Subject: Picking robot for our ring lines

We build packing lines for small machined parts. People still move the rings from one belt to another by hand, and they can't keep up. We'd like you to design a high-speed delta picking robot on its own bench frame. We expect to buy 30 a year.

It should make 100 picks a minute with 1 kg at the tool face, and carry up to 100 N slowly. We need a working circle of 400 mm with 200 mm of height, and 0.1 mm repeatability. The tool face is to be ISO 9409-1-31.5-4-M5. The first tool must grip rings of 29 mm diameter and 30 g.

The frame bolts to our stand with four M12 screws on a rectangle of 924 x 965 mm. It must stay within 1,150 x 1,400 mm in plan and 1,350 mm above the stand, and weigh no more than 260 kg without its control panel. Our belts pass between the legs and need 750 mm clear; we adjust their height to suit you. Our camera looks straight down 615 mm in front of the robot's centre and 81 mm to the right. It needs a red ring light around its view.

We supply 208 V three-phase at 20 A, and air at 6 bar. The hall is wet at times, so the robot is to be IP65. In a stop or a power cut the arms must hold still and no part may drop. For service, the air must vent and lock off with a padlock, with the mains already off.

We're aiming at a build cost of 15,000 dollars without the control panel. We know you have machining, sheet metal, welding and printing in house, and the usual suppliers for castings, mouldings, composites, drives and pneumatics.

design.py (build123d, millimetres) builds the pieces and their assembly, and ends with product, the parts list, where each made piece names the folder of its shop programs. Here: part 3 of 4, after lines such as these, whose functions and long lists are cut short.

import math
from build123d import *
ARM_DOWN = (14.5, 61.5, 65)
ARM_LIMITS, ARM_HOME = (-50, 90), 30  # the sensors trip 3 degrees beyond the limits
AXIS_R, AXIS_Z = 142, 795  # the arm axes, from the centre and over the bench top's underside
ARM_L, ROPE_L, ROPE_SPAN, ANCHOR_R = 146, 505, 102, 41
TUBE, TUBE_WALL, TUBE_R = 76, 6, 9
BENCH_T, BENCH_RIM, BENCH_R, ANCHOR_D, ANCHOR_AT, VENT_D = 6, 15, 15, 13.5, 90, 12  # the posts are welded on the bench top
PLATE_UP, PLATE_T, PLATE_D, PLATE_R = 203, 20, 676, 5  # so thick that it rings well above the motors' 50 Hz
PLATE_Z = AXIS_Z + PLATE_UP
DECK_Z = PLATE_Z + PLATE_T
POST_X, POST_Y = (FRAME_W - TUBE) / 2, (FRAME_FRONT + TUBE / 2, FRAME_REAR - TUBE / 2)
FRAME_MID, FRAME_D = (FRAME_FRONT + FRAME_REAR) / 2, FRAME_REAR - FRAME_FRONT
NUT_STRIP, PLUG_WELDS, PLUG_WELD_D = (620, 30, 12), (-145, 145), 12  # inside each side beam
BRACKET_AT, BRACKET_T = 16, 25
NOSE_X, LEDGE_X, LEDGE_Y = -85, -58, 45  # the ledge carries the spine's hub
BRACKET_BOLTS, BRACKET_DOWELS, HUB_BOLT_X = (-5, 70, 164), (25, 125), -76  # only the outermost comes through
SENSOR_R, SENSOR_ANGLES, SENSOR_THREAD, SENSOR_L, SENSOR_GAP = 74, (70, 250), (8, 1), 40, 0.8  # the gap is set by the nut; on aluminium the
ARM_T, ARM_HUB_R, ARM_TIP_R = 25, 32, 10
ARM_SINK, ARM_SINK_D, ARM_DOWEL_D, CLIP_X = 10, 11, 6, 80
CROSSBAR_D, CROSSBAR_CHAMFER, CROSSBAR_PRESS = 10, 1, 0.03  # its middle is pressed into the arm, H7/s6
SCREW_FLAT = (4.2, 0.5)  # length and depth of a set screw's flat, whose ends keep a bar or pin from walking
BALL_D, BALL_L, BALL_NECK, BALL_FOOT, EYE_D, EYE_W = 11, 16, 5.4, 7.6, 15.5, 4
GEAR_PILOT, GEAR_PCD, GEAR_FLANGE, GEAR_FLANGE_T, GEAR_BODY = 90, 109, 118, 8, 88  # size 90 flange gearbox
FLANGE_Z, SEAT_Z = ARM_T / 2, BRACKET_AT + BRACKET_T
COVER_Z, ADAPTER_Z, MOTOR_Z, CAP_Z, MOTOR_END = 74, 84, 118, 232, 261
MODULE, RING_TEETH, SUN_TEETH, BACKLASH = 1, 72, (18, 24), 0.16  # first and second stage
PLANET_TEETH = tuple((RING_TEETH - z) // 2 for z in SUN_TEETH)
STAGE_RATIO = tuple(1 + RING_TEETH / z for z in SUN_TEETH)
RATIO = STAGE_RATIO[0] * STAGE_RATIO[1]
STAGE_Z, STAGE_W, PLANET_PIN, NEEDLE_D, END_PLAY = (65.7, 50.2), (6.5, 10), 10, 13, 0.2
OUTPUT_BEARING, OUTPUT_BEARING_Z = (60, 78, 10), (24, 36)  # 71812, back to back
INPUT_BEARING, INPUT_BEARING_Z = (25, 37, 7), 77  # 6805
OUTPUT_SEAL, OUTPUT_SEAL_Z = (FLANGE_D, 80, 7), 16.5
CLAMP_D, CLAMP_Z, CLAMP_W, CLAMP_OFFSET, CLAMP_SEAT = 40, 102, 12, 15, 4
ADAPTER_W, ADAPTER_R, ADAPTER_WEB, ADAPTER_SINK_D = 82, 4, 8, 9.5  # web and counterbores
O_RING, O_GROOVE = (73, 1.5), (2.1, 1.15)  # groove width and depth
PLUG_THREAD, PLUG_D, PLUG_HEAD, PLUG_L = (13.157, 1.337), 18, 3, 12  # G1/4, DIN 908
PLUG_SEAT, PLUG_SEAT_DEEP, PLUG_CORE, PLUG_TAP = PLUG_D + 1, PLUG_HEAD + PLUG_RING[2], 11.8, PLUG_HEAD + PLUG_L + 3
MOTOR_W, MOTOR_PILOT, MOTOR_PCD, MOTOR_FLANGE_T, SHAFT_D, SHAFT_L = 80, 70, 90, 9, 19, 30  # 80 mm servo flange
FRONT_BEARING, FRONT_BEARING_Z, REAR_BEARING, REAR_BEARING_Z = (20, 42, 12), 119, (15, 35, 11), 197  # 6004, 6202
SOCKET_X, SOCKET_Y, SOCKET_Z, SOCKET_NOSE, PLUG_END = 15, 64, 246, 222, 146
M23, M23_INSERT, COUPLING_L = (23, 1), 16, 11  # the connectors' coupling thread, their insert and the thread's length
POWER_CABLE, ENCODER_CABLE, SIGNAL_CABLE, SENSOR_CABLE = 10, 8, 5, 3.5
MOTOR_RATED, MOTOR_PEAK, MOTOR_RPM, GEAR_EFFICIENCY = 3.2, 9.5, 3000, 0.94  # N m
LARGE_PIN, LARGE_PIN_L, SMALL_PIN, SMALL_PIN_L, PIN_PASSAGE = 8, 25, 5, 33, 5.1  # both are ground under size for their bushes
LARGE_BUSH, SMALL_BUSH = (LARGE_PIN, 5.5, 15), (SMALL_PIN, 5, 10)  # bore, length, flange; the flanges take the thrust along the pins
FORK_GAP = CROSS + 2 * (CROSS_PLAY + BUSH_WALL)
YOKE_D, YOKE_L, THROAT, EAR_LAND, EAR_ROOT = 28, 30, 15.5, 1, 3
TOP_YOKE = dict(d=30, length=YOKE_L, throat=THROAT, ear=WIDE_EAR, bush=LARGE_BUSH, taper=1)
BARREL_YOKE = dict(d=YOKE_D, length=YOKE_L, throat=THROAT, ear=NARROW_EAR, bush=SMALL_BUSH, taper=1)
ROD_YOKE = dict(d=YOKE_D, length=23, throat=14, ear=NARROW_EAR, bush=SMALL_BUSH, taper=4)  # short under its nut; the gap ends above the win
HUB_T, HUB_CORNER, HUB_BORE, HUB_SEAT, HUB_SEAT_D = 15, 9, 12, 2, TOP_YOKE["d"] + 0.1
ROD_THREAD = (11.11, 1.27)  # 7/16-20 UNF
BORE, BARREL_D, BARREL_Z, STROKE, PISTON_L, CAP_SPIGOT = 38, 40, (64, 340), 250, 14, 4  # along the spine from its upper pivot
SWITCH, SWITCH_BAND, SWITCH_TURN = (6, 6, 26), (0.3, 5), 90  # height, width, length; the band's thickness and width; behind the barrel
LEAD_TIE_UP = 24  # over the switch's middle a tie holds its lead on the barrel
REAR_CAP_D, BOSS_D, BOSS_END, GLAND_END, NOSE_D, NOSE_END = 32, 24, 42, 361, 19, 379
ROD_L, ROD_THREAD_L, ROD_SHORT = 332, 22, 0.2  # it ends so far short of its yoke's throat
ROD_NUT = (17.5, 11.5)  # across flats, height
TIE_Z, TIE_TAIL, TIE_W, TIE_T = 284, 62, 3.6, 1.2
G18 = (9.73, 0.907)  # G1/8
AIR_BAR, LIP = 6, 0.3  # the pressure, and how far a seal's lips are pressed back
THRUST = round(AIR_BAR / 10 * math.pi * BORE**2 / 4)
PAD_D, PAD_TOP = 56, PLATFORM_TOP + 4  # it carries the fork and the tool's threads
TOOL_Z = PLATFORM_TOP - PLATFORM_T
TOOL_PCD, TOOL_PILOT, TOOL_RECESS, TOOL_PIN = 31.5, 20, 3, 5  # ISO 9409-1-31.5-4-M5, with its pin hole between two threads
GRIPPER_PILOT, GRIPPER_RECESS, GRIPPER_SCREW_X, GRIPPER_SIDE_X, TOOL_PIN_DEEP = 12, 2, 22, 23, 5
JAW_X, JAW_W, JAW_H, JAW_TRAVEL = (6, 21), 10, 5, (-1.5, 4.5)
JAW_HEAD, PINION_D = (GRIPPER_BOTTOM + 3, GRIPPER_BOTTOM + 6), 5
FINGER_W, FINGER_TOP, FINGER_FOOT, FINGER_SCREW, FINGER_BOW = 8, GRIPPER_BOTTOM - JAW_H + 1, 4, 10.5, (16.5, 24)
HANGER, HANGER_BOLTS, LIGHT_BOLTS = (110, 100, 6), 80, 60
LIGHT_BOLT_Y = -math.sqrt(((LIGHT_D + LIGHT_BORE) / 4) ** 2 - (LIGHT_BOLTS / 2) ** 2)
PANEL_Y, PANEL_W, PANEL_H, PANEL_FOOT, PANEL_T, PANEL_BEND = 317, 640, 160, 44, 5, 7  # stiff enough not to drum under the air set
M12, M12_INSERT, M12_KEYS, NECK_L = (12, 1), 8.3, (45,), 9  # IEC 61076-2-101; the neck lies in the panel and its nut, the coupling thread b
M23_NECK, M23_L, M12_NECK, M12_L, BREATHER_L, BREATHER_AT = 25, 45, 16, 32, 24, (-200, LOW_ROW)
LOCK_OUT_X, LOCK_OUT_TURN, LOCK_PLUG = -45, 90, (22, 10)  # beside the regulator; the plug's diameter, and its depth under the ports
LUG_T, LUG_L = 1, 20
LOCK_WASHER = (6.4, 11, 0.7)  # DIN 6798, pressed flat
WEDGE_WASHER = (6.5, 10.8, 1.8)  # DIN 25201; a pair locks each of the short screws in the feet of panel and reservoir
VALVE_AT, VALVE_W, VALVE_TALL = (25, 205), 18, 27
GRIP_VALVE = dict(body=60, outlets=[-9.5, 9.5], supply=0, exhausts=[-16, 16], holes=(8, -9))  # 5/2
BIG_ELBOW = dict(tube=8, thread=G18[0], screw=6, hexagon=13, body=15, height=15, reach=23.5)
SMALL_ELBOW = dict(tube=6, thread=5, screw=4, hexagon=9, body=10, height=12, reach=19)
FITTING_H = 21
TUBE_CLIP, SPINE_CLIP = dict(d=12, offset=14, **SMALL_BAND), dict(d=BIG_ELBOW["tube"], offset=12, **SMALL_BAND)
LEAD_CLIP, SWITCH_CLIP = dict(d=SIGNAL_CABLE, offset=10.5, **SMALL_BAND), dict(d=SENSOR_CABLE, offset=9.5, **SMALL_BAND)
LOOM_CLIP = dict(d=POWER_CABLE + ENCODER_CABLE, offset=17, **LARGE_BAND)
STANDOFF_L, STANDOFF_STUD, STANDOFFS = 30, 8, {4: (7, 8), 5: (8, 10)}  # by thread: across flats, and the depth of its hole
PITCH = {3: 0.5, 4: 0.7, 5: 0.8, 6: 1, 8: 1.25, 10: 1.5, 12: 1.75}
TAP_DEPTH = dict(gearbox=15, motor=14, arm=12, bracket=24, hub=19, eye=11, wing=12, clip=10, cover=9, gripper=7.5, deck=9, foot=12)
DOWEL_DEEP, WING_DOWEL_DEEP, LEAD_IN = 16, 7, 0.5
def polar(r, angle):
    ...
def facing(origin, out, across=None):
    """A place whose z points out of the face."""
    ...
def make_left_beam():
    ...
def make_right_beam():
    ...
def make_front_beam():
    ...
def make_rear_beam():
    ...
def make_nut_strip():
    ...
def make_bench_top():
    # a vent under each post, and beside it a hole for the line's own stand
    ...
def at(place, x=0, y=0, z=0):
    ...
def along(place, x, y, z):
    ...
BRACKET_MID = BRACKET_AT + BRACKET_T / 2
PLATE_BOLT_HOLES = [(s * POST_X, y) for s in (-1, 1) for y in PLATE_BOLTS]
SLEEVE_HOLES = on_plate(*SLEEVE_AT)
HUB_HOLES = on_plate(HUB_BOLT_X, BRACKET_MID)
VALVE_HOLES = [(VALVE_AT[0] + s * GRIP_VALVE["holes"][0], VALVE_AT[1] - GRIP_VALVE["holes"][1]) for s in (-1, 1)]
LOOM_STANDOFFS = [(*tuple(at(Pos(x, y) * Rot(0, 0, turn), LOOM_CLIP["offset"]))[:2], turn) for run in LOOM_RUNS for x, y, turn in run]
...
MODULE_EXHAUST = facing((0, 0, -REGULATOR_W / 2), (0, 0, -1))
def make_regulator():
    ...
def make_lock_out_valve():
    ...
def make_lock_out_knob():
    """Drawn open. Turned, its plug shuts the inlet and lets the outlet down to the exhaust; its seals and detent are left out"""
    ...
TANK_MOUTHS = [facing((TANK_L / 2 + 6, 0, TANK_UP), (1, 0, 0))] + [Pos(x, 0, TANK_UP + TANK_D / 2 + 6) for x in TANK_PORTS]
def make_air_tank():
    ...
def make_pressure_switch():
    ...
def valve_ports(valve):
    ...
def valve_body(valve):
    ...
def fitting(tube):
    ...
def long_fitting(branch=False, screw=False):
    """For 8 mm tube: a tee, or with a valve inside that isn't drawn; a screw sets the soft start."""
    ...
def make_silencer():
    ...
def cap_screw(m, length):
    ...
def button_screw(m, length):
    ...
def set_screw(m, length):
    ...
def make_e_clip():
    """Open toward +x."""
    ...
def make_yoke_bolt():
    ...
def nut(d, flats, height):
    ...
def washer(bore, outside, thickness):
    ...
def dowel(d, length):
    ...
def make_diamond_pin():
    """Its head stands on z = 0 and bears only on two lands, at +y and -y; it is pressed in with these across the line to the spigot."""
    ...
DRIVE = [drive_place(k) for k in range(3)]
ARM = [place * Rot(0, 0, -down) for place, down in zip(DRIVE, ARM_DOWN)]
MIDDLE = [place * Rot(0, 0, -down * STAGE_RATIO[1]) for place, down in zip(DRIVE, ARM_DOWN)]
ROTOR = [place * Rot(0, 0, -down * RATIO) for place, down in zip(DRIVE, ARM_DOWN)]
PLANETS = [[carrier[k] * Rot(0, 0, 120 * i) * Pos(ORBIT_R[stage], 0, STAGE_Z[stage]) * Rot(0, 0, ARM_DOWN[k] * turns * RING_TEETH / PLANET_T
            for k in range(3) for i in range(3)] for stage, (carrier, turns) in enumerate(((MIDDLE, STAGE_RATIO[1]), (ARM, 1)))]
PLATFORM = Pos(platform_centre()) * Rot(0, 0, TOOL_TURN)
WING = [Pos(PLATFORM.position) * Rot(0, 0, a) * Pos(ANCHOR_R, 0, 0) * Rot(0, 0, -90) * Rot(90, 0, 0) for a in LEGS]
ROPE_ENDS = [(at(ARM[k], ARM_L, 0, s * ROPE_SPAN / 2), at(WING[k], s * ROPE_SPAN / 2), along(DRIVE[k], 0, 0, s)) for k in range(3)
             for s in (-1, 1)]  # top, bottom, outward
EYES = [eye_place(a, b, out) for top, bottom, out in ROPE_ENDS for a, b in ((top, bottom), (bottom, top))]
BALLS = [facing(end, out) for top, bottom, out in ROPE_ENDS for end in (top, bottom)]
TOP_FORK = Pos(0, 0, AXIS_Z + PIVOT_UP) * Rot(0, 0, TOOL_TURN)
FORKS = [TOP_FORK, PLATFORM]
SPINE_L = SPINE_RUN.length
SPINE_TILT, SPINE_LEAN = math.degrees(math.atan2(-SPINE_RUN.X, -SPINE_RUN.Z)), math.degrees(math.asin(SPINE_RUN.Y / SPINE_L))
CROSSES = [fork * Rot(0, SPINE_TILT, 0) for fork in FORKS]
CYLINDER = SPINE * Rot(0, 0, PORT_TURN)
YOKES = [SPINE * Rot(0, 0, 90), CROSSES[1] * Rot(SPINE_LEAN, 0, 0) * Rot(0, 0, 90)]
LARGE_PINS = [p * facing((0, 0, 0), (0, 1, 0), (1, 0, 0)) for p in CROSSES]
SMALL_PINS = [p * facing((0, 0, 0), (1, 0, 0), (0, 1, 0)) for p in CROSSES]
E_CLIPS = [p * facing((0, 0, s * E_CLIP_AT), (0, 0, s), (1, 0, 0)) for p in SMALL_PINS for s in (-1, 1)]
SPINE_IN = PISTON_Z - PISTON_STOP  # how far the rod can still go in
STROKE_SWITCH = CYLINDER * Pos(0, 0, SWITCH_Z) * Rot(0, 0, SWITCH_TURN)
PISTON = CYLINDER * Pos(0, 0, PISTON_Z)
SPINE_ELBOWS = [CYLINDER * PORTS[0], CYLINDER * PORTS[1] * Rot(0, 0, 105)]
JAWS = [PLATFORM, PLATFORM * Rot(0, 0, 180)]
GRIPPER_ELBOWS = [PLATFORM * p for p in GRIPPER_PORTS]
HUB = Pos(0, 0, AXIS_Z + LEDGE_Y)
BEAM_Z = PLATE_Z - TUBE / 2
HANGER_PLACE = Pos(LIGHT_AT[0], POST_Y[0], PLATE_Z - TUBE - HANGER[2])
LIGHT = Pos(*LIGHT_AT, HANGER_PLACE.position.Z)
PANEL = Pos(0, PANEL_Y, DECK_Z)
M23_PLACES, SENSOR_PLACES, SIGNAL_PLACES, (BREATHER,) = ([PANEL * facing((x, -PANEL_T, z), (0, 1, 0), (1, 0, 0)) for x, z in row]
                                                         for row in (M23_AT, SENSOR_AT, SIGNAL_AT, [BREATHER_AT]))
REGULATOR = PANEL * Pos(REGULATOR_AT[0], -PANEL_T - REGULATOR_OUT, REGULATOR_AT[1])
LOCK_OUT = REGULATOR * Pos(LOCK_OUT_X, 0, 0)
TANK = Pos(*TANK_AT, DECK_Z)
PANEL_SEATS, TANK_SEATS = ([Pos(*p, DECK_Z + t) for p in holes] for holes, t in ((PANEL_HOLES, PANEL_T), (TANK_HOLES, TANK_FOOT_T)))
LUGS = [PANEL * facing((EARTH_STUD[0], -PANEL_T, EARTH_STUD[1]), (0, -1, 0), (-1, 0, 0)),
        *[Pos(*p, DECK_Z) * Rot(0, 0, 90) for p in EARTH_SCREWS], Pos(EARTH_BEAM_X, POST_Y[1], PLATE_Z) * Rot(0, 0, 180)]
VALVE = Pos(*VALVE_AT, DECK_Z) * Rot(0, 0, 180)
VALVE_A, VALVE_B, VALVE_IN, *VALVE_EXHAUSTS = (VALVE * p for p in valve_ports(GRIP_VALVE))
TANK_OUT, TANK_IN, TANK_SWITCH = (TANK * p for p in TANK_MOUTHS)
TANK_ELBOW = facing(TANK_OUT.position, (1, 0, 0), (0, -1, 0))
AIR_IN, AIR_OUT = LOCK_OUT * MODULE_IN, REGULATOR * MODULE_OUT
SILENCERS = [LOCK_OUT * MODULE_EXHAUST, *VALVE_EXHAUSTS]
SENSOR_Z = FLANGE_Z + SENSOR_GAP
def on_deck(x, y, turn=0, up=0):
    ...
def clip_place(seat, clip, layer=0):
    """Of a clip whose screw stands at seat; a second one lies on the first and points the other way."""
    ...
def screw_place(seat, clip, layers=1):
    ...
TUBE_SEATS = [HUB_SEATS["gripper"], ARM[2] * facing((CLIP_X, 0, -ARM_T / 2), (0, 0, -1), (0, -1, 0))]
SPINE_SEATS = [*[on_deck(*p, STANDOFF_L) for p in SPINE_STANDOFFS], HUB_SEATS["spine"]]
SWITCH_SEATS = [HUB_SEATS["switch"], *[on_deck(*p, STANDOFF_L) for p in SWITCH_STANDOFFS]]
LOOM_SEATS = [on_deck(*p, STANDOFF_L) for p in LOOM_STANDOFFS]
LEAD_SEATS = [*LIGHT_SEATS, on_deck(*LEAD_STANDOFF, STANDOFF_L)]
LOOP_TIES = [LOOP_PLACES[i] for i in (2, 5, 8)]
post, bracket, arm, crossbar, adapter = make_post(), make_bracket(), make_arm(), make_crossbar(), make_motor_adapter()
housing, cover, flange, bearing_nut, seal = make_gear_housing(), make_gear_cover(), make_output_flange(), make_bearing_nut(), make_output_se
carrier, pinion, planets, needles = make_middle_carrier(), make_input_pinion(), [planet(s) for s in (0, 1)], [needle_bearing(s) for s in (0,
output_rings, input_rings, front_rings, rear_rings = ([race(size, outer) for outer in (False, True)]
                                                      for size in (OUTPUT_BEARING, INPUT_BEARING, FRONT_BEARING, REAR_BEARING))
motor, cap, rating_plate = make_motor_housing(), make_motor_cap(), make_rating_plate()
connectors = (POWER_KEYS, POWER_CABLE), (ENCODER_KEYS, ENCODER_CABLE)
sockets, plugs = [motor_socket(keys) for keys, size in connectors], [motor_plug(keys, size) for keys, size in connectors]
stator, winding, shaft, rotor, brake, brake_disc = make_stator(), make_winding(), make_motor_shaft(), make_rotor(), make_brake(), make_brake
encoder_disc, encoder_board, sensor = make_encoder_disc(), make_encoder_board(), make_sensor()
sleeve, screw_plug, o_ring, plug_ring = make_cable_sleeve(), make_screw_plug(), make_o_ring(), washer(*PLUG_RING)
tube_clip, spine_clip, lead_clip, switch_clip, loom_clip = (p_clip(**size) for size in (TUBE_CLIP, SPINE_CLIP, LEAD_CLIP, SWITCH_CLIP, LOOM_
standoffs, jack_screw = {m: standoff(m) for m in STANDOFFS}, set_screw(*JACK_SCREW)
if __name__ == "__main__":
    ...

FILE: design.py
    eye, liner, ball, rope, piston_seal, bumper = make_eye(), make_eye_liner(), make_eye_ball(), make_rope(), make_piston_seal(), make_bumper()
    cross, large_pin, small_pin, e_clip = make_cross(), make_large_pin(), make_small_pin(), make_e_clip()
    large_bush, small_bush, set_screws = flanged_bush(*LARGE_BUSH), flanged_bush(*SMALL_BUSH), {length: set_screw(4, length) for length in (5, 10)}
    wing, jaw, finger, silencer = make_wing(), make_jaw(), make_finger(), make_silencer()
    big_elbow, small_elbow, small_fitting = elbow(*BIG_ELBOW.values()), elbow(*SMALL_ELBOW.values()), fitting(SMALL_ELBOW["tube"])
    m23 = [receptacle(M23_NECK, M23[0], M23_INSERT, keys, M23_L, size) for keys, size in connectors]
    m12 = {size: receptacle(M12_NECK, M12[0], M12_INSERT, M12_KEYS, M12_L, size) for size in (SENSOR_CABLE, SIGNAL_CABLE)}
    tube_tie = cable_tie(SMALL_ELBOW["tube"], 2 * SMALL_ELBOW["tube"])
    m23_nut, m12_nut, sensor_nut = nut(M23_NECK, 30, 4), nut(M12_NECK, 19, 3), nut(8, 13, 4)
    screw_lengths = {3: (25,), 4: (8, 10, 12, 16), 5: (10, 12, 16, 20), 6: (8, 12, 14, 16, 20, 25), 8: (30,), 10: (40,), 12: (45,)}
    screws = {(m, length): cap_screw(m, length) for m, lengths in screw_lengths.items() for length in lengths}
    buttons = {size: button_screw(*size) for size in ((4, 16), (4, 25))}
    pins, diamond_pin = {size: dowel(*size) for size in ((3, 12), (5, 10), (8, 24))}, make_diamond_pin()
    plate_washer, lock_washer, nut_strip, earth_lug = washer(13, 24, 2.5), washer(*LOCK_WASHER), make_nut_strip(), make_earth_lug()
    wedge_washer = washer(*WEDGE_WASHER)
    down = lambda x, y, z: facing((x, y, z), (0, 0, -1))
    assembly = Compound(children=[
        Pos(0, 0, PLATE_Z) * make_base_plate(),  # Base plate-1
        Pos(0, FRAME_MID, 0) * make_bench_top(),  # Bench top-1
        *[Pos(s * POST_X, y, BENCH_T) * post for s in (-1, 1) for y in POST_Y],  # Post
        Pos(-POST_X, FRAME_MID, BEAM_Z) * Rot(0, 0, 90) * make_left_beam(),  # Left beam-1
        Pos(POST_X, FRAME_MID, BEAM_Z) * Rot(0, 0, -90) * make_right_beam(),  # Right beam-1
        Pos(0, POST_Y[0], BEAM_Z) * Rot(0, 0, 180) * make_front_beam(),  # Front beam-1
        Pos(0, POST_Y[1], BEAM_Z) * make_rear_beam(),  # Rear beam-1
        *[Pos(s * POST_X, 0, PLATE_Z - TUBE_WALL - NUT_STRIP[2] / 2) * Rot(0, 0, 90) * nut_strip for s in (-1, 1)],  # Nut strip
        *[Pos(*p, DECK_Z) * plate_washer for p in PLATE_BOLT_HOLES],  # Plate washer
        *[Pos(*p, DECK_Z + 2.5) * screws[12, 45] for p in PLATE_BOLT_HOLES],  # Plate screw
        *[d * Pos(0, 0, BRACKET_AT) * bracket for d in DRIVE],  # Bracket
        *[d * facing((x, PLATE_UP - DOWEL_DEEP + 0.5, BRACKET_MID), (0, 1, 0)) * pins[8, 24] for d in DRIVE for x in BRACKET_DOWELS],  # Bracket dowel
        *[d * facing((x, PLATE_UP + PLATE_T, BRACKET_MID), (0, 1, 0)) * screws[10, 40] for d in DRIVE for x in BRACKET_BOLTS],  # Bracket screw
        *[d * housing for d in DRIVE],  # Gear housing
        *[d * cover for d in DRIVE],  # Gear cover
        *[d * Pos(0, 0, OUTPUT_SEAL_Z) * seal for d in DRIVE],  # Output seal
        *[d * Pos(0, 0, z) * output_rings[1] for d in DRIVE for z in OUTPUT_BEARING_Z],  # Output bearing outer ring
        *[a * Pos(0, 0, z) * output_rings[0] for a in ARM for z in OUTPUT_BEARING_Z],  # Output bearing inner ring
        *[a * flange for a in ARM],  # Output flange
        *[a * bearing_nut for a in ARM],  # Bearing nut
        *[p * planets[1] for p in PLANETS[1]],  # Second planet
        *[p * needles[1] for p in PLANETS[1]],  # Second needle bearing
        *[m * carrier for m in MIDDLE],  # Middle carrier
        *[p * planets[0] for p in PLANETS[0]],  # First planet
        *[p * needles[0] for p in PLANETS[0]],  # First needle bearing
        *[r * pinion for r in ROTOR],  # Input pinion
        *[r * CLAMP_PLACE * screws[5, 12] for r in ROTOR],  # Clamp screw
        *[d * Pos(0, 0, INPUT_BEARING_Z) * input_rings[1] for d in DRIVE],  # Input bearing outer ring
        *[r * Pos(0, 0, INPUT_BEARING_Z) * input_rings[0] for r in ROTOR],  # Input bearing inner ring
        *[d * Pos(*p, SEAT_Z + GEAR_FLANGE_T) * screws[5, 20] for d in DRIVE for p in GEARBOX_HOLES],  # Gearbox screw
        *[d * Pos(0, 0, ADAPTER_Z) * adapter for d in DRIVE],  # Motor adapter
        *[d * Pos(*p, ADAPTER_Z + ADAPTER_WEB) * screws[5, 16] for d in DRIVE for p in COVER_HOLES],  # Adapter screw
        *[d * Pos(0, 0, ADAPTER_Z) * PLUG_PLACE * Pos(0, 0, -PLUG_HEAD) * screw_plug for d in DRIVE],  # Screw plug
        *[d * Pos(0, 0, ADAPTER_Z) * PLUG_PLACE * Pos(0, 0, -PLUG_SEAT_DEEP) * plug_ring for d in DRIVE],  # Sealing ring
        *[d * Pos(0, 0, z) * o_ring for d in DRIVE for z in (ADAPTER_Z + O_GROOVE[1] / 2, MOTOR_Z - O_GROOVE[1] / 2)],  # O-ring
        *[d * motor for d in DRIVE],  # Motor housing
        *[d * cap for d in DRIVE],  # Motor cap
        *[d * rating_plate for d in DRIVE],  # Rating plate
        *[d * Pos(SOCKET_X, 0, 0) * sockets[0] for d in DRIVE],  # Motor socket
        *[d * Pos(-SOCKET_X, 0, 0) * sockets[1] for d in DRIVE],  # Encoder socket
        *[d * stator for d in DRIVE],  # Stator
        *[d * winding for d in DRIVE],  # Winding
        *[r * shaft for r in ROTOR],  # Motor shaft
        *[r * rotor for r in ROTOR],  # Rotor
        *[d * Pos(0, 0, FRONT_BEARING_Z) * front_rings[1] for d in DRIVE],  # Front bearing outer ring
        *[r * Pos(0, 0, FRONT_BEARING_Z) * front_rings[0] for r in ROTOR],  # Front bearing inner ring
        *[d * Pos(0, 0, REAR_BEARING_Z) * rear_rings[1] for d in DRIVE],  # Rear bearing outer ring
        *[r * Pos(0, 0, REAR_BEARING_Z) * rear_rings[0] for r in ROTOR],  # Rear bearing inner ring
        *[d * brake for d in DRIVE],  # Brake
        *[r * brake_disc for r in ROTOR],  # Brake disc
        *[r * encoder_disc for r in ROTOR],  # Encoder disc
        *[d * encoder_board for d in DRIVE],  # Encoder board

        *[d * Pos(*p, MOTOR_Z + MOTOR_FLANGE_T) * screws[6, 20] for d in DRIVE for p in MOTOR_HOLES],  # Motor screw
        *[d * Pos(SOCKET_X, SOCKET_Y, 0) * plugs[0] for d in DRIVE],  # Motor plug
        *[d * Pos(-SOCKET_X, SOCKET_Y, 0) * plugs[1] for d in DRIVE],  # Encoder plug
        *[d * Pos(*p, SENSOR_Z) * sensor for d in DRIVE for p in SENSOR_HOLES],  # Limit sensor
        *[d * Pos(*p, SEAT_Z) * sensor_nut for d in DRIVE for p in SENSOR_HOLES],  # Sensor nut
        *[Pos(*p, DECK_Z) * sleeve for p in SLEEVE_HOLES],  # Cable sleeve
        *[a * arm for a in ARM],  # Arm
        *[a * Pos(*ARM_DOWEL, FLANGE_Z) * diamond_pin for a in ARM],  # Arm dowel
        *[a * down(*p, ARM_SINK - ARM_T / 2) * screws[6, 25] for a in ARM for p in ARM_SCREW_HOLES],  # Arm screw
        *[a * down(0, 0, -ARM_T / 2) * jack_screw for a in ARM],  # Jacking screw
        *[a * Pos(ARM_L, 0, 0) * crossbar for a in ARM],  # Crossbar
        *[a * facing((ARM_L + CROSSBAR_D / 2 - SCREW_FLAT[1] + 5, 0, 0), (1, 0, 0)) * set_screws[5] for a in ARM],  # Set screw
        *[p * eye for p in EYES],  # Rope eye
        *[p * liner for p in EYES],  # Eye liner
        *[p * ball for p in BALLS],  # Eye ball
        *[p * Pos(0, 0, BALL_L / 2) * buttons[4, 25] for p in BALLS],  # Eye screw
        *[p * rope for p in EYES[::2]],  # Rope
        HUB * make_spine_hub(),  # Spine hub-1
        *[Pos(*p, AXIS_Z + LEDGE_Y + HUB_T) * screws[8, 30] for p in HUB_HOLES],  # Hub screw
        Pos(0, 0, AXIS_Z + LEDGE_Y + HUB_T) * make_yoke_bolt(),  # Yoke bolt-1
        TOP_FORK * make_top_yoke(),  # Top yoke-1
        YOKES[0] * make_yoke(),  # Yoke-1
        YOKES[1] * make_rod_yoke(),  # Rod yoke-1
        *[p * cross for p in CROSSES],  # Cross
        *[p * facing((0, s * FORK_GAP / 2, 0), (0, -s, 0)) * large_bush for p in FORKS for s in (-1, 1)],  # Large bush
        *[p * facing((0, s * FORK_GAP / 2, 0), (0, -s, 0)) * small_bush for p in YOKES for s in (-1, 1)],  # Small bush
        *[p * large_pin for p in LARGE_PINS],  # Large pin
        *[p * small_pin for p in SMALL_PINS],  # Small pin
        *[p * Pos(0, 0, SMALL_PIN / 2 - SCREW_FLAT[1] + 10) * set_screws[10] for p in LARGE_PINS],  # Pin screw
        *[p * e_clip for p in E_CLIPS],  # Pin clip
        CYLINDER * make_rear_cap(),  # Cylinder rear cap-1
        CYLINDER * make_barrel(),  # Cylinder barrel-1
        CYLINDER * make_front_cap(),  # Cylinder front cap-1
        CYLINDER * make_rod_bush(),  # Rod bush-1
        CYLINDER * make_rod_seal(),  # Rod seal-1
        *[CYLINDER * p * bumper for p in BUMPER_PLACES],  # Cylinder bumper
        PISTON * make_piston(),  # Piston-1
        *[PISTON * p * piston_seal for p in (down(0, 0, 6), Pos(0, 0, PISTON_L - 6))],  # Piston seal
        PISTON * make_piston_rod(),  # Piston rod-1
        CYLINDER * Pos(0, 0, SPINE_L - ROD_YOKE["length"] - ROD_NUT[1]) * nut(ROD_THREAD[0], *ROD_NUT),  # Rod nut-1
        *[p * big_elbow for p in SPINE_ELBOWS],  # Spine elbow
        CYLINDER * Pos(0, 0, TIE_Z) * Rot(0, 0, 180) * cable_tie(BARREL_D, BARREL_D, TIE_TAIL),  # Barrel tie-1
        STROKE_SWITCH * make_stroke_switch(),  # Stroke switch-1
        STROKE_SWITCH * switch_band(SWITCH_BAND[0]),  # Switch band-1
        STROKE_SWITCH * Pos(0, 0, -LEAD_TIE_UP) * make_lead_tie(),  # Lead tie-1
        PLATFORM * make_platform(),  # Platform-1
        *[p * wing for p in WING],  # Wing
        *[PLATFORM * Pos(*p, TOOL_Z) * pins[3, 12] for pair in zip(WING_DOWEL_HOLES, WING_DOWEL_SLOTS) for p in pair],  # Wing dowel
        *[PLATFORM * down(*p, TOOL_Z) * buttons[4, 16] for p in WING_SCREW_HOLES],  # Wing screw
        PLATFORM * Pos(0, 0, TOOL_Z) * make_tool_adapter(),  # Tool adapter-1
        PLATFORM * Pos(*TOOL_PIN_HOLE, TOOL_Z - TOOL_PIN_DEEP) * pins[TOOL_PIN, 10],  # Tool dowel-1
        PLATFORM * make_gripper_body(),  # Gripper body-1
        *[PLATFORM * Pos(*p, PAD_TOP) * screws[4, 16] for p in GRIPPER_HOLES],  # Gripper screw
        PLATFORM * make_jaw_pinion(),  # Jaw pinion-1
        *[p * jaw for p in JAWS],  # Jaw
        *[p * finger for p in JAWS],  # Finger
        *[p * down(FINGER_SCREW, 0, FINGER_TOP - FINGER_FOOT) * screws[4, 10] for p in JAWS],  # Finger screw
        *[p * small_elbow for p in GRIPPER_ELBOWS],  # Gripper elbow
        *[clip_place(p, TUBE_CLIP) * tube_clip for p in TUBE_SEATS],  # Tube clip
        *[screw_place(p, TUBE_CLIP) * screws[4, 10] for p in TUBE_SEATS],  # Clip screw
        *[p * tube_tie for p in LOOP_TIES],  # Tube tie
        HANGER_PLACE * make_light_hanger(),  # Light hanger-1
        *[HANGER_PLACE * down(*p, 0) * screws[6, 12] for p in HANGER_HOLES[:2]],  # Hanger screw
        LIGHT * make_light_housing(),  # Light housing-1
        LIGHT * make_light_board(),  # Light board-1
        LIGHT * make_light_diffuser(),  # Light diffuser-1
        *[HANGER_PLACE * Pos(*p, HANGER[2]) * screws[6, 14] for p in HANGER_HOLES[2:]],  # Light screw
        *[on_deck(*p) * standoffs[4] for p in SMALL_STANDOFFS],  # Small standoff
        *[on_deck(*p) * standoffs[5] for p in LOOM_STANDOFFS],  # Loom standoff
        *[clip_place(p, LEAD_CLIP) * lead_clip for p in LEAD_SEATS],  # Lead clip
        *[screw_place(p, LEAD_CLIP) * screws[4, 8] for p in LEAD_SEATS],  # Lead clip screw
        *[clip_place(p, SWITCH_CLIP) * switch_clip for p in SWITCH_SEATS],  # Thin clip
        *[screw_place(p, SWITCH_CLIP) * screws[4, 8] for p in SWITCH_SEATS],  # Thin clip screw
        *[clip_place(p, SPINE_CLIP, layer) * spine_clip for p in SPINE_SEATS for layer in (0, 1)],  # Spine clip
        *[screw_place(p, SPINE_CLIP, 2) * screws[4, 12] for p in SPINE_SEATS],  # Spine clip screw
        *[clip_place(p, LOOM_CLIP) * loom_clip for p in LOOM_SEATS],  # Loom clip
        *[screw_place(p, LOOM_CLIP) * screws[5, 10] for p in LOOM_SEATS],  # Loom clip screw
        PANEL * make_connector_panel(),  # Connector panel-1
        *[p * wedge_washer for p in PANEL_SEATS + TANK_SEATS],  # Wedge-lock washer
        *[p * Pos(0, 0, WEDGE_WASHER[2]) * screws[6, 16] for p in PANEL_SEATS],  # Panel screw
        *[p * m23[0] for p in M23_PLACES[::2]],  # Motor receptacle
        *[p * m23[1] for p in M23_PLACES[1::2]],  # Encoder receptacle
        *[p * Pos(0, 0, PANEL_T) * m23_nut for p in M23_PLACES],  # Large panel nut
        *[p * m12[SENSOR_CABLE] for p in SENSOR_PLACES],  # Sensor receptacle
        *[p * m12[SIGNAL_CABLE] for p in SIGNAL_PLACES],  # Signal receptacle
        BREATHER * make_breather(),  # Breather-1
        *[p * Pos(0, 0, PANEL_T) * m12_nut for p in SENSOR_PLACES + SIGNAL_PLACES + [BREATHER]],  # Small panel nut
        *[p * earth_lug for p in LUGS],  # Earth lug
        *[p * Pos(0, 0, LUG_T) * lock_washer for p in LUGS],  # Lock washer
        LUGS[0] * Pos(0, 0, LUG_T + LOCK_WASHER[2]) * screws[6, 20],  # Earth stud-1
        LUGS[0] * down(0, 0, -PANEL_T) * nut(6, 10, 5.2),  # Earth nut-1
        *[p * Pos(0, 0, LUG_T + LOCK_WASHER[2]) * screws[6, 8] for p in LUGS[1:]],  # Earth screw
        REGULATOR * make_regulator(),  # Regulator-1
        LOCK_OUT * make_lock_out_valve(),  # Lock-out valve-1
        LOCK_OUT * make_lock_out_knob(),  # Lock-out knob-1
        *[PANEL * facing((x, 0, z), (0, 1, 0)) * screws[4, 12] for x, z in REGULATOR_HOLES],  # Regulator screw
        TANK * make_air_tank(),  # Air tank-1
        *[p * Pos(0, 0, WEDGE_WASHER[2]) * screws[6, 16] for p in TANK_SEATS],  # Tank screw
        TANK_SWITCH * make_pressure_switch(),  # Pressure switch-1
        VALVE * valve_body(GRIP_VALVE),  # Gripper valve-1
        *[Pos(*p, DECK_Z + VALVE_W) * screws[3, 25] for p in VALVE_HOLES],  # Valve screw
        AIR_IN * long_fitting(),  # Non-return valve-1
        AIR_OUT * long_fitting(branch=True),  # Air tee-1
        TANK_IN * long_fitting(screw=True),  # Soft-start valve-1
        TANK_ELBOW * big_elbow,  # Tank elbow-1
        VALVE_IN * fitting(BIG_ELBOW["tube"]),  # Air fitting-1
        *[p * small_fitting for p in (VALVE_A, VALVE_B)],  # Small air fitting
        *[p * silencer for p in SILENCERS],  # Silencer
    ])

    # ------------------------------------------------------------ pieces
    def made(name, material, finish, **more):
        return {name: {"folder": name.lower().replace(" ", "_"), "material": material, "finish": finish, **more}}

    def thread(male, size, start, end):
        return {"male": male, "d": size[0], "pitch": size[1], "from": list(start), "to": list(end)}

    def male(size, length):
        return thread(True, size, (0, 0, 0), (0, 0, -length))

    def female(size, places, depth):
        return [thread(False, size, at(p), at(p, z=-depth)) for p in places]

    def metric(m):
        return m, PITCH[m]

    def unit(name, *parts):
        """A bought unit; each part is (piece, material, finish, grams, threads...)."""
        return {piece: {"bought": name, "material": material, "finish": finish, "grams": grams, **({"threads": threads} if threads else {})}
                for piece, material, finish, grams, *threads in parts}

    ALUMINIUM, STEEL, STAINLESS = "aluminium 6061-T6", "mild steel S235", "stainless steel 303"
    HARD, GEAR_STEEL = "bearing steel 100Cr6", "case-hardening steel 16MnCr5"
    GREEN, GOLD, ORANGE = "#4f8273 paint", "#c9a045 anodised aluminium", "#e8731c anodised aluminium"
    LINED = "mild steel strip with sintered bronze and PTFE lining"
    SOCKET_THREAD = thread(True, M23, (0, SOCKET_Y, SOCKET_NOSE), (0, SOCKET_Y, SOCKET_NOSE + COUPLING_L))
    COUPLING_NUT = thread(False, M23, (0, 0, SOCKET_NOSE), (0, 0, SOCKET_NOSE + 9))
    # Beyond these threads for the panel nuts, the receptacles' noses are M23 x 1 and M12 x 1, for the plugs of the control panel's cables.
    M23_NECK_THREAD, M12_NECK_THREAD = (thread(True, (neck, 1.5), (0, 0, 0), (0, 0, NECK_L)) for neck in (M23_NECK, M12_NECK))
    GEARBOX = unit(
        "planetary gearbox size 90, flange output, 20:1, two stages, 120 N m rated, 190 peak",
        ("Gear housing", "alloy steel 42CrMo4", "blackened steel", 1020),
        ("Gear cover", ALUMINIUM, "aluminium", 140, *female(metric(5), [Pos(*p, ADAPTER_Z) for p in COVER_HOLES], TAP_DEPTH["cover"])),
        ("Output seal", "rubber NBR", "black rubber", 14),
        ("Output bearing outer ring", HARD, "steel", 48), ("Output bearing inner ring", HARD, "steel", 52),
        ("Output flange", "alloy steel 42CrMo4", "steel", 830, *female(metric(6), [down(*p, FLANGE_Z) for p in ARM_SCREW_HOLES], TAP_DEPTH["arm"])),
        ("Bearing nut", "steel C45", "steel", 16),
        ("Second planet", GEAR_STEEL, "steel", 24), ("Second needle bearing", HARD, "steel", 4),
        ("Middle carrier", GEAR_STEEL, "steel", 135),
        ("First planet", GEAR_STEEL, "steel", 22), ("First needle bearing", HARD, "steel", 3),
        ("Input pinion", GEAR_STEEL, "steel", 150, *female(metric(5), [CLAMP_PLACE * Pos(0, 0, -CLAMP_SEAT - 0.75)], 8)),
        ("Input bearing outer ring", HARD, "steel", 11), ("Input bearing inner ring", HARD, "steel", 11))
    MOTOR = unit(
        "AC servo motor 80 mm, 1 kW, 208 V, 3.2 N m rated, 9.5 peak, 3000 rpm, with 24 V brake of 4.5 N m and absolute encoder",
        ("Motor housing", "aluminium 6063-T6", "black paint", 760), ("Motor cap", "aluminium A380", "black paint", 190),
        ("Rating plate", ALUMINIUM, "aluminium", 5),
        ("Motor socket", "zinc", "#3b4650 paint", 55, SOCKET_THREAD), ("Encoder socket", "zinc", "#3b4650 paint", 55, SOCKET_THREAD),
        ("Stator", "electrical steel M270-35A", "grey steel", 640), ("Winding", "copper", "copper", 450),
        ("Motor shaft", "steel C45", "steel", 530), ("Rotor", "NdFeB magnets", "nickel", 125),
        ("Front bearing outer ring", HARD, "steel", 36), ("Front bearing inner ring", HARD, "steel", 33),
        ("Rear bearing outer ring", HARD, "steel", 24), ("Rear bearing inner ring", HARD, "steel", 21),
        ("Brake", STEEL, "zinc steel", 410), ("Brake disc", STEEL, "dark grey paint", 60),
        ("Encoder disc", "glass", "chrome", 6), ("Encoder board", "FR4", "green plastic", 14))
    CYLINDER_PARTS = unit(
        f"round air cylinder {BORE} x {STROKE}, double-acting, magnetic piston, bumpers, {THRUST} N at {AIR_BAR} bar",
        ("Cylinder rear cap", ALUMINIUM, "aluminium", 95, thread(True, ROD_THREAD, (0, 0, THROAT + 0.5), (0, 0, YOKE_L)), *female(G18, PORTS[:1], 8)),
        ("Cylinder barrel", "stainless steel 304", "stainless steel", 265),
        ("Cylinder front cap", ALUMINIUM, "aluminium", 75, *female(G18, PORTS[1:], 8)),
        ("Rod bush", "sintered bronze", "bronze", 6), ("Rod seal", "rubber NBR", "black rubber", 1), ("Cylinder bumper", "rubber NBR", "black rubber", 2),
        ("Piston", ALUMINIUM, "aluminium", 29), ("Piston seal", "rubber NBR", "black rubber", 2),
        ("Piston rod", STAINLESS, "chrome", 254, thread(True, ROD_THREAD, (0, 0, ROD_L - ROD_THREAD_L), (0, 0, ROD_L))))
    LIGHT_PARTS = unit("LED ring light 210 mm, red, 24 V 18 W",
                       ("Light housing", ALUMINIUM, "black paint", 620, *female(metric(6), [Pos(s * LIGHT_BOLTS / 2, LIGHT_BOLT_Y, 0) for s in (-1, 1)], 9)),
                       ("Light board", "FR4", "white plastic", 35), ("Light diffuser", "acrylic", "#f0204a plastic", 180))
    pieces = {
        **made("Base plate", ALUMINIUM, "#8b8d8e anodised aluminium"),
        **{name: entry for part in ("Bench top", "Post", "Left beam", "Right beam", "Front beam", "Rear beam", "Nut strip")
           for name, entry in made(part, STEEL, GREEN).items()},
        **made("Bracket", ALUMINIUM, GOLD), **made("Arm", ALUMINIUM, GOLD), **made("Spine hub", ALUMINIUM, GOLD),
        **made("Motor adapter", ALUMINIUM, "aluminium"), **made("Crossbar", STAINLESS, "stainless steel"),
        **{name: entry for part, size in (("Top yoke", TOP_YOKE), ("Yoke", BARREL_YOKE), ("Rod yoke", ROD_YOKE))
           for name, entry in made(part, ALUMINIUM, ORANGE, threads=[thread(False, ROD_THREAD, (0, 0, size["throat"]), (0, 0, size["length"]))]).items()},
        **{name: entry for part in ("Cross", "Large pin", "Small pin") for name, entry in made(part, "stainless steel 420", "stainless steel").items()},
        **made("Platform", ALUMINIUM, "aluminium"), **made("Wing", ALUMINIUM, "aluminium"), **made("Tool adapter", ALUMINIUM, "aluminium"),
        **made("Finger", ALUMINIUM, "aluminium"),
        **made("Light hanger", ALUMINIUM, "black anodised aluminium"), **made("Connector panel", "aluminium 5052-H32", "aluminium"),
        **GEARBOX, **MOTOR, **CYLINDER_PARTS, **LIGHT_PARTS,
        **unit("high-angle ball eye, swaged, for 3 mm rope, bore 4, 3 kN, hardened and polished ball, PTFE fabric liner, needs no grease",
               ("Rope eye", "stainless steel 316", "stainless steel", 5), ("Eye liner", "PTFE", "brown plastic", 0.1),
               ("Eye ball", "stainless steel 420", "chrome", 4)),
        **unit("wire rope 3 mm, 7 x 19, stainless, pre-stretched, 5 kN", ("Rope", "stainless steel 316", "stainless steel", 17)),
        **unit("low-profile parallel gripper, twin air cylinder bore 12, stroke 12, rack and pinion, 48 N",
               ("Jaw pinion", "stainless steel 420", "stainless steel", 0.6),
               ("Gripper body", ALUMINIUM, "aluminium", 68, *female(metric(5), GRIPPER_PORTS, 5.5),
                *female(metric(4), [Pos(*p, TOOL_Z) for p in GRIPPER_HOLES], TAP_DEPTH["gripper"])),
               ("Jaw", "stainless steel 420", "stainless steel", 40, *female(metric(4), [down(FINGER_SCREW, 0, FINGER_TOP)], 8))),
        **unit("M23 power plug, 8 poles with earth, 630 V 20 A", ("Motor plug", "zinc", "grey steel", 95, COUPLING_NUT)),
        **unit("M23 signal plug, 12 poles, screened, 160 V 7 A", ("Encoder plug", "zinc", "grey steel", 90, COUPLING_NUT)),
        **unit("magnetic cylinder switch, 24 V, PNP, normally closed, potted, IP67, high-flex PUR lead, with its band clamp for a 40 mm barrel",
               ("Stroke switch", "pbt", "black plastic", 4), ("Switch band", "stainless steel 304", "stainless steel", 2)),
        **unit("inductive proximity sensor M8 x 1, 24 V, PNP, normally closed, 3 mm",
               ("Limit sensor", "brass", "nickel", 14, thread(True, SENSOR_THREAD, (0, 0, 0), (0, 0, SENSOR_L)))),
        **unit("split cable sleeve grommet for a 42 mm hole", ("Cable sleeve", "rubber EPDM", "black rubber", 30)),
        **unit("screw plug DIN908 G1/4, steel, hexagon socket 6", ("Screw plug", STEEL, "zinc steel", 16, male(PLUG_THREAD, PLUG_L))),
        **unit("flat sealing ring DIN 7603 14 x 18 x 1.5, aluminium", ("Sealing ring", "aluminium 1050-H14", "aluminium", 0.4)),
        **unit("hexagon bolt 7/16-20 x 1 in, grade 5", ("Yoke bolt", "bolt steel 23MnB4", "zinc steel", 31, male(ROD_THREAD, 25.4))),
        **unit("thick hexagon nut 7/16-20", ("Rod nut", STEEL, "zinc steel", 15, thread(False, ROD_THREAD, (0, 0, 0), (0, 0, ROD_NUT[1])))),
        **unit("flanged composite bush 8 x 10 x 5.5, flange 15", ("Large bush", LINED, "tin-plated steel", 1.9)),
        **unit("flanged composite bush 5 x 7 x 5, flange 10", ("Small bush", LINED, "tin-plated steel", 1)),
        **unit("one-touch swivel air connector, angled, G1/8, for 8 mm tube, 10 bar", ("Spine elbow", "pbt", "black plastic", 14, male(G18, 6)),
               ("Tank elbow", "pbt", "black plastic", 14, male(G18, 6))),
        **unit("one-touch swivel air connector, angled, M5, for 6 mm tube, 10 bar", ("Gripper elbow", "pbt", "#2b7fc0 plastic", 4, male(metric(5), 4))),
        **unit("one-touch air connector, straight, G1/8, for 8 mm tube, 10 bar", ("Air fitting", "brass", "nickel", 17, male(G18, 6))),
        **unit("one-touch air connector, straight, G1/8, for 6 mm tube, 10 bar", ("Small air fitting", "brass", "nickel", 13, male(G18, 6))),
        **unit("one-touch air connector, run tee, G1/8, for two 8 mm tubes, 10 bar", ("Air tee", "brass", "nickel", 32, male(G18, 6))),
        **unit("one-touch non-return valve, G1/8, for 8 mm tube, 10 bar", ("Non-return valve", "brass", "nickel", 28, male(G18, 6))),
        **unit("one-touch soft-start valve, G1/8, for 8 mm tube, 10 bar, exhausts freely", ("Soft-start valve", "brass", "nickel", 32, male(G18, 6))),
        **unit("pneumatic silencer G1/8, sintered bronze", ("Silencer", "sintered bronze", "bronze", 8, male(G18, 6))),
        **unit("bulkhead breather filter M16, 8 mm tube", ("Breather", "brass", "nickel", 38, thread(True, (M12_NECK, 1.5), (0, 0, 0), (0, 0, 12)))),
        **unit("M23 x 1 power receptacle with back shell, 8 poles with earth, 630 V 20 A", ("Motor receptacle", "zinc", "nickel", 90, M23_NECK_THREAD)),
        **unit("M23 x 1 signal receptacle with back shell, 12 poles, screened, 160 V 7 A", ("Encoder receptacle", "zinc", "nickel", 88, M23_NECK_THREAD)),
        **unit("M12 x 1 panel receptacle with back shell, gland for 4 to 6 mm cable, IP67, A-coded, male, 24 V 4 A",
               ("Signal receptacle", "brass", "nickel", 28, M12_NECK_THREAD)),
        **unit("M12 x 1 panel receptacle with back shell, gland for 3 to 4 mm cable, IP67, A-coded, male, 24 V 4 A",
               ("Sensor receptacle", "brass", "nickel", 28, M12_NECK_THREAD)),
        **unit("panel nut M25 x 1.5", ("Large panel nut", "brass", "nickel", 9, thread(False, (M23_NECK, 1.5), (0, 0, 0), (0, 0, 4)))),
        **unit("panel nut M16 x 1.5", ("Small panel nut", "brass", "nickel", 3, thread(False, (M12_NECK, 1.5), (0, 0, 0), (0, 0, 3)))),
        **unit("air service unit G1/8: hand 3/2 shut-off and exhaust valve with detent, lockable when shut, and filter regulator, "
               "relieving, with backflow, 0.5 to 8 bar, with gauge and drain cock",
               ("Regulator", "aluminium A380", "grey paint", 280, *female(G18, [MODULE_OUT], 8), *female(metric(4), MODULE_TAPS, 9)),
               ("Lock-out valve", "aluminium A380", "grey paint", 150, *female(G18, [MODULE_IN, MODULE_EXHAUST], 8), *female(metric(4), MODULE_TAPS, 9)),
               ("Lock-out knob", "acetal (POM)", "#c0281e plastic", 30)),
        **unit("air reservoir 1.2 L, 10 bar, three G1/8 ports", ("Air tank", ALUMINIUM, "aluminium", 620, *female(G18, TANK_MOUTHS, 8))),
        **unit("pressure switch G1/8, 1 to 10 bar, 24 V, welded case with cable gland, IP67",
               ("Pressure switch", "stainless steel 304", "stainless steel", 70, male(G18, 6))),
        **unit("slim 5-port air spool valve, 18 wide, G1/8, coil 24 V 3 W",
               ("Gripper valve", ALUMINIUM, "dark grey paint", 120, *female(G18, valve_ports(GRIP_VALVE), 8))),
        **unit("diamond locating pin DIN 6321 C, head 6 g6 x 7, shank 4 n6 x 6, hardened", ("Arm dowel", "stainless steel 420", "stainless steel", 1.6)),
        **unit("wedge-lock washer pair DIN 25201 M6, 6.5 x 10.8 x 1.8", ("Wedge-lock washer", "steel C45", "zinc steel", 0.8)),
        **unit("crimp lug for an M6 stud and 4 mm2 wire", ("Earth lug", "copper", "tin", 2)),
        **unit("toothed lock washer DIN6798 A6.4", ("Lock washer", "stainless spring steel 301", "stainless steel", 0.4)),
        "Barrel tie": {"bought": "cable tie 3.6 x 200, nylon, 180 N", "material": "PA6", "finish": "white plastic", "grams": 1, "flexible": True},
        "Lead tie": {"bought": "cable tie 3.6 x 200, nylon, 180 N", "material": "PA6", "finish": "white plastic", "grams": 0.8, "flexible": True},
        "Tube tie": {"bought": "cable tie 3.6 x 140, nylon, 180 N", "material": "PA6", "finish": "white plastic", "grams": 0.4, "flexible": True},
        **{name: {"bought": f"nylon P-clip {size['d']} mm, {size['w']} wide, M{int(size['hole'])}, black", "material": "PA6", "finish": "black plastic",
                  "grams": grams, "flexible": True}
           for name, size, grams in (("Tube clip", TUBE_CLIP, 1), ("Spine clip", SPINE_CLIP, 0.8), ("Lead clip", LEAD_CLIP, 0.6),
                                     ("Thin clip", SWITCH_CLIP, 0.5), ("Loom clip", LOOM_CLIP, 2))},
        **{name: entry for part, m, grams in (("Small standoff", 4, 10.82), ("Loom standoff", 5, 13.87)) for name, entry in unit(
            f"male-female hexagon standoff M{m} x {STANDOFF_L} + {STANDOFF_STUD}, {STANDOFFS[m][0]} across flats, brass",
            (part, "brass", "nickel", grams, thread(True, metric(m), (0, 0, -1.5 * PITCH[m]), (0, 0, -STANDOFF_STUD)),
             *female(metric(m), [Pos(0, 0, STANDOFF_L)], STANDOFFS[m][1]))).items()},
        **{name: {"bought": size, "finish": "blackened steel"} for name, size in {
            "Plate screw": "ISO4762 M12x45", "Bracket screw": "ISO4762 M10x40", "Hub screw": "ISO4762 M8x30", "Arm screw": "ISO4762 M6x25",
            "Motor screw": "ISO4762 M6x20", "Light screw": "ISO4762 M6x14", "Hanger screw": "ISO4762 M6x12", "Panel screw": "ISO4762 M6x16",
            "Tank screw": "ISO4762 M6x16", "Gearbox screw": "ISO4762 M5x20", "Adapter screw": "ISO4762 M5x16", "Clamp screw": "ISO4762 M5x12",
            "Finger screw": "ISO4762 M4x10", "Clip screw": "ISO4762 M4x10", "Regulator screw": "ISO4762 M4x12", "Lead clip screw": "ISO4762 M4x8",
            "Thin clip screw": "ISO4762 M4x8", "Spine clip screw": "ISO4762 M4x12", "Loom clip screw": "ISO4762 M5x10",
            "Valve screw": "ISO4762 M3x25", "Set screw": "ISO4026 M4x5", "Pin screw": "ISO4026 M4x10"}.items()},
        **{name: {"bought": size, "finish": "stainless steel"} for name, size in {
            "Jacking screw": "ISO4026 M8x25", "Wing screw": "ISO7380 M4x16", "Gripper screw": "ISO4762 M4x16", "Plate washer": "ISO7089 M12",
            "Sensor nut": "ISO4035 M8x1", "Bracket dowel": "ISO2338 8x24", "Wing dowel": "ISO2338 3x12",
            "Tool dowel": "ISO2338 5x10", "Pin clip": "DIN6799 4", "Earth stud": "ISO4762 M6x20", "Earth nut": "ISO4032 M6",
            "Earth screw": "ISO4762 M6x8"}.items()},
        # Tightened to 2.8 N m, it keeps 3 kN after settling: a ball's foot then stays shut to 460 N on the rope, which pulls 210 at most.
        "Eye screw": {"bought": "ISO7380 M4x25 10.9", "finish": "zinc steel"},
        "O-ring": {"bought": "ORING 73x1.5"},
    }

    # ------------------------------------------------------------ bodies, joins and joints
    def of(k, *kinds):
        """The copies of group k; a kind is a name, or (name, copies in each group)."""
        kinds = [(kind, 1) if isinstance(kind, str) else kind for kind in kinds]
        return [f"{name}-{k * count + i + 1}" for name, count in kinds for i in range(count)]

    def every(name, count):
        return of(0, (name, count))

    def hinge(name, on, moves, place, axis=(0, 0, -1), **more):
        return {"name": name, "type": "hinge", "on": on, "moves": moves, "at": at(place), "axis": along(place, *axis), **more}

    STAGES = ("First", "Second")
    OUTPUT_SIDE = ("Output flange", "Bearing nut", ("Output bearing inner ring", 2))
    GEARBOX_FIXED = ("Gear housing", "Gear cover", "Output seal", ("Output bearing outer ring", 2), "Input bearing outer ring")
    GEARBOX_INPUT = ("Input pinion", "Input bearing inner ring")
    MOTOR_FIXED = ("Motor housing", "Motor cap", "Rating plate", "Motor socket", "Encoder socket", "Stator", "Winding", "Front bearing outer ring",
                   "Rear bearing outer ring", "Brake", "Encoder board")
    MOTOR_TURNING = ("Motor shaft", "Rotor", "Front bearing inner ring", "Rear bearing inner ring", "Brake disc", "Encoder disc")
    BARREL = ["Cylinder rear cap-1", "Cylinder barrel-1", "Cylinder front cap-1", "Rod bush-1", "Rod seal-1", *every("Cylinder bumper", 2)]
    ROD = ["Piston-1", "Piston rod-1", *every("Piston seal", 2)]
    CROSS_PARTS = ("Cross", "Large pin", "Small pin", "Pin screw", ("Pin clip", 2))
    SWITCH_PARTS = ["Stroke switch-1", "Switch band-1"]
    FORK_NAMES, YOKE_NAMES = ("Top yoke-1", "Platform-1"), ("Yoke-1", "Rod yoke-1")
    SIDE_BEAMS, END_BEAMS = ("Left beam-1", "Right beam-1"), ("Front beam-1", "Rear beam-1")

    # Every screw and thread on the drives, arms, ropes, spine and platform goes in with medium thread locker.
    bodies = {"frame": ["Base plate-1"]}
    joins = [[f"Post-{i + 1}", other, "weld"] for i in range(4) for other in ("Bench top-1", SIDE_BEAMS[i // 2], END_BEAMS[i % 2])]  # MIG fillets
    joins += [[a, b, "weld"] for i, a in enumerate(SIDE_BEAMS) for b in (*END_BEAMS, f"Nut strip-{i + 1}")]

    joints, couples, loops, drives = [], [], [], []
    for k in range(3):
        n = k + 1
        bodies[f"arm {n}"] = of(k, "Arm", "Arm dowel", ("Arm screw", 7), "Jacking screw", "Crossbar", "Set screw", *OUTPUT_SIDE)
        bodies[f"arm {n}"] += of(k, ("Eye ball", 4), ("Eye screw", 4))[::2]
        bodies[f"carrier {n}"] = of(k, "Middle carrier")
        bodies[f"rotor {n}"] = of(k, "Clamp screw", *GEARBOX_INPUT, *MOTOR_TURNING)
        joins += [[f"Input pinion-{n}", f"Motor shaft-{n}", "clamp"], [f"Arm dowel-{n}", f"Arm-{n}", "press"],
                  [f"Crossbar-{n}", f"Arm-{n}", "press"], [f"Cable sleeve-{n}", "Base plate-1", "snap"]]
        joins += [[pin, f"Bracket-{n}", "press"] for pin in of(k, ("Bracket dowel", 2))] + [[pin, f"Wing-{n}", "press"] for pin in of(k, ("Wing dowel", 2))]
        # The controller keeps the platform near the axis and the spine off its stops, so what one arm may do depends on the other two:
        # it has its whole range when they stand at ARM_HOME, and less elsewhere
        joints += [hinge(f"arm {n}", "frame", f"arm {n}", DRIVE[k], range=[limit - ARM_DOWN[k] for limit in ARM_LIMITS],
                         after={f"arm {j + 1}": ARM_HOME - ARM_DOWN[j] for j in range(3) if j != k}),
                   hinge(f"carrier {n}", "frame", f"carrier {n}", DRIVE[k] * Pos(0, 0, STAGE_Z[1])),
                   hinge(f"rotor {n}", "frame", f"rotor {n}", DRIVE[k] * Pos(0, 0, FRONT_BEARING_Z))]
        couples += [{"follows": f"carrier {n}", "drive": f"arm {n}", "ratio": STAGE_RATIO[1], "between": of(k, "Middle carrier", "Output flange"),
                     "unit": True},
                    {"follows": f"rotor {n}", "drive": f"carrier {n}", "ratio": STAGE_RATIO[0], "between": of(k, "Input pinion", "Middle carrier"),
                     "unit": True}]
        for stage, (holder, pins_on) in enumerate(((f"carrier {n}", f"Middle carrier-{n}"), (f"arm {n}", f"Output flange-{n}"))):
            for i in range(3 * k, 3 * k + 3):
                name = f"{STAGES[stage].lower()} planet {i + 1}"
                bodies[name] = of(i, f"{STAGES[stage]} planet", f"{STAGES[stage]} needle bearing")
                joints.append(hinge(name, holder, name, PLANETS[stage][i]))
                couples.append({"follows": name, "drive": holder, "ratio": -RING_TEETH / PLANET_TEETH[stage], "between": [bodies[name][0], pins_on],
                                "unit": True})
        drives.append({"joint": f"arm {n}", "by": of(k, "Stator", "Rotor"), "rated": round(MOTOR_RATED * RATIO * GEAR_EFFICIENCY),
                       "peak": round(MOTOR_PEAK * RATIO * GEAR_EFFICIENCY),
                       "speed": MOTOR_RPM * 6 / RATIO, "brake": True})
    for i, (top, bottom, out) in enumerate(ROPE_ENDS):
        name = f"rope {i + 1}"
        bodies[name] = of(i, "Rope", ("Rope eye", 2), ("Eye liner", 2))
        joins += [[f"Rope-{i + 1}", end, "crimp"] for end in of(i, ("Rope eye", 2))]
        joints.append({"name": name, "type": "ball", "on": f"arm {i // 2 + 1}", "moves": name, "at": top, "axis": (bottom - top).normalized()})
        loops.append({"between": [name, "platform"], "type": "ball", "at": bottom, "axis": (bottom - top).normalized()})
    bodies["arm 3"] += ["Tube clip-2", "Clip screw-2"]
    bodies["rope 5"] += every("Tube tie", 3)  # the ties and their tubes hang free beside this rope, and don't touch it
    bodies |= {
        "top cross": of(0, *CROSS_PARTS),
        "barrel": [*BARREL, *of(0, "Yoke", ("Small bush", 2), ("Spine elbow", 2), "Barrel tie", "Lead tie"), *SWITCH_PARTS],
        "rod": [*ROD, "Rod nut-1", "Rod yoke-1", *of(1, ("Small bush", 2))],
        "low cross": of(1, *CROSS_PARTS),
        "platform": [*of(0, "Platform", ("Wing", 3), ("Wing dowel", 6), ("Wing screw", 6), "Tool adapter", "Tool dowel", "Gripper body",
                         ("Gripper screw", 2), ("Gripper elbow", 2)),
                     *of(1, ("Large bush", 2)), *of(0, ("Eye ball", 12), ("Eye screw", 12))[1::2]],
        "lock-out knob": ["Lock-out knob-1"],
        "jaw pinion": ["Jaw pinion-1"], "jaw 1": of(0, "Jaw", "Finger", "Finger screw"), "jaw 2": of(1, "Jaw", "Finger", "Finger screw")}
    for i in range(2):
        joins += [[b, FORK_NAMES[i], "press"] for b in of(i, ("Large bush", 2))] + [[b, YOKE_NAMES[i], "press"] for b in of(i, ("Small bush", 2))]
        joins += [[clip, f"Small pin-{i + 1}", "snap"] for clip in of(i, ("Pin clip", 2))]
    joins += [[tie, "Cylinder barrel-1", "tie"] for tie in ("Barrel tie-1", "Lead tie-1")]
    joins += [["Switch band-1", "Cylinder barrel-1", "clamp"], ["Tool dowel-1", "Gripper body-1", "press"]]
    SWING = 40
    joints += [
        hinge("spine tilt", "frame", "top cross", TOP_FORK, (0, 1, 0), range=[-SWING - SPINE_TILT, SWING - SPINE_TILT]),
        hinge("spine lean", "top cross", "barrel", CROSSES[0], (1, 0, 0), range=[-SWING - SPINE_LEAN, SWING - SPINE_LEAN]),
        # air pushes the rod out all the time, so the spine is a spring and no drive; the round rod could also turn in its barrel
        {"name": "spine", "type": "slide", "on": "barrel", "moves": "rod", "at": at(CYLINDER, z=GLAND_END), "axis": along(CYLINDER, 0, 0, 1),
         "range": [-SPINE_IN, STROKE - SPINE_IN]},
        hinge("foot lean", "rod", "low cross", CROSSES[1], (-1, 0, 0), range=[-SWING - SPINE_LEAN, SWING - SPINE_LEAN]),
        hinge("foot tilt", "low cross", "platform", PLATFORM, (0, -1, 0), range=[-SWING - SPINE_TILT, SWING - SPINE_TILT]),
        *[{"name": f"jaw {i + 1}", "type": "slide", "on": "platform", "moves": f"jaw {i + 1}", "at": at(p, FINGER_SCREW, 0, JAW_HEAD[0]),
           "axis": along(p, 1, 0, 0), "range": JAW_TRAVEL} for i, p in enumerate(JAWS)]]
    joints.append(hinge("jaw pinion", "platform", "jaw pinion", PLATFORM * Pos(0, 0, JAW_HEAD[0])))
    joints.append(hinge("lock-out", "frame", "lock-out knob", LOCK_OUT, (0, 0, 1), range=[0, LOCK_OUT_TURN], holds_by=["Lock-out knob-1", "Lock-out valve-1"]))
    RACK = math.radians(PINION_D / 2)  # mm a degree
    couples += [{"follows": "jaw pinion", "drive": "jaw 1", "ratio": 1 / RACK, "between": ["Jaw pinion-1", "Jaw-1"], "unit": True},
                {"follows": "jaw 2", "drive": "jaw pinion", "ratio": RACK, "between": ["Jaw-2", "Jaw pinion-1"], "unit": True}]
    drives.append({"joint": "jaw 1", "by": ["Gripper body-1", "Jaw-1"], "rated": 48, "peak": 48, "speed": 100, "brake": False})
    stops = [{"joint": "spine", "at": -SPINE_IN, "between": ["Piston-1", "Cylinder bumper-1"]},
             {"joint": "spine", "at": STROKE - SPINE_IN, "between": ["Piston-1", "Cylinder bumper-2"]},
             *[{"joint": "jaw 1", "at": end, "between": ["Jaw-1", "Gripper body-1"]} for end in JAW_TRAVEL]]

    # ------------------------------------------------------------ cables and tubes
    # Supply rails, all from the control panel, which stands apart and plugs into the connector panel:
    #   208 V three-phase behind a 20 A breaker: three servo drives, 6 A rated and 18 A peak each, with safe torque off.
    #     Their current limit is set to 80 N m at the arm: the fastest cycle asks 62, and the linkage bears 80 against the spine's bumper.
    #   24 V, 5 A, with a buffer for 1 s, in three branches: brakes 3 x 0.5 A behind a 3 A fuse; gripper valve 0.13 A and ring light 0.75 A
    #     behind a 2 A fuse; sensors 7 x 15 mA and pressure switch behind a 1 A fuse.
    #   Air, 6 bar: non-return valve, lock-out valve, filter regulator, tee. One branch feeds the gripper valve.
    #     The other feeds the soft-start valve, the reservoir and the spine's upper port.
    # Motor n: drive n, by a 10 mm cable (4 x 1.5 with earth, 2 x 0.75 for the brake) from motor receptacle n; the drive switches the brake.
    # Encoder n: drive n's feedback input, by an 8 mm cable from encoder receptacle n.
    # Limit sensors 1 to 6: the drives' limit inputs, by yellow leads from sensor receptacles 1 to 6.
    # Stroke switch: the upward limit input of all three drives, latched, from sensor receptacle 7.
    # Gripper valve and ring light: digital outputs, from signal receptacles 1 and 3. At rest the valve closes the jaws, so a stop drops no part.
    # Lock-out valve: turned by hand for service, with the platform parked on the axis, and padlocked. It shuts the supply, and spine, reservoir,
    #   gripper and filter vent back through it until the gauge reads 0. It needs no current, so they stay vented while the mains are locked out.
    # Pressure switch: a digital input, from signal receptacle 2. Under 4.5 bar the controller allows no move; the spine fills without it.
    # Earth: each motor by its cable; the panel by its stud, then plate and frame by 4 mm2 wires, on masked seats under toothed washers.
    # Stop, category 1: the buttons on the control panel and the switches of the line's guards open a two-channel safety relay.
    #   Its instant contacts make the drives ramp to rest and hold the arms while the brakes close; its delayed ones cut the torque 0.3 s later.
    #   When the mains fail, the drives do the same from their DC links and the 24 V buffer.
    #   No stop vents the spine: it keeps the ropes taut against the brakes, which hold 90 N m at an arm where it asks 43.
    def way(body, place, point=(0, 0, 0), heading=None):
        return body, at(place, *point), heading and along(place, *heading)

    def fixed(x, y, z, heading=None):
        return way("frame", Pos(), (x, y, z), heading)

    def hung(body, *points):
        """Points whose height counts from the arm axes."""
        return [way(body, Pos(0, 0, AXIS_Z), p) for p in points]

    def cable(d, finish, *ways):
        """Where no heading is given, the cable runs midway between its two neighbouring stretches."""
        run = lambda i: (ways[i + 1][1] - ways[i][1]).normalized()
        return {"d": d, "finish": finish,
                "through": [[body, point, heading or (run(i - 1) + run(i)).normalized()] for i, (body, point, heading) in enumerate(ways)]}

    def out_of(place, z=FITTING_H - 6):
        return way("frame", place, (0, 0, z), (0, 0, 1))

    def into(place, z=FITTING_H - 6):
        return way("frame", place, (0, 0, z), (0, 0, -1))

    def to_panel(place, length):
        return [way("frame", place, (0, 0, -length - 20), (0, 0, 1)), way("frame", place, (0, 0, -length + 6), (0, 0, 1))]

    def held(seat, clip, heading=1, layer=0, spot=(0, 0), body="frame"):
        """Straight through a clip, along its y or against it; spot is a cable's place in the bundle."""
        return [way(body, clip_place(seat, clip, layer), (spot[0], s * heading * clip["w"] / 2, clip["t"] + clip["d"] / 2 + spot[1]), (0, heading, 0))
                for s in (-1, 1)]

    # Across a loom and upward: motor and encoder cable side by side, and the two sensor leads wedged between them and the clip.
    WEDGED = (LOOM_CLIP["d"] - SENSOR_CABLE) / 2
    IN_LOOM = [(-ENCODER_CABLE / 2, 0), (POWER_CABLE / 2, 0), polar(WEDGED, 112), polar(WEDGED, 53)]
    LOOM_UP = STANDOFF_L + LOOM_CLIP["t"] + LOOM_CLIP["d"] / 2
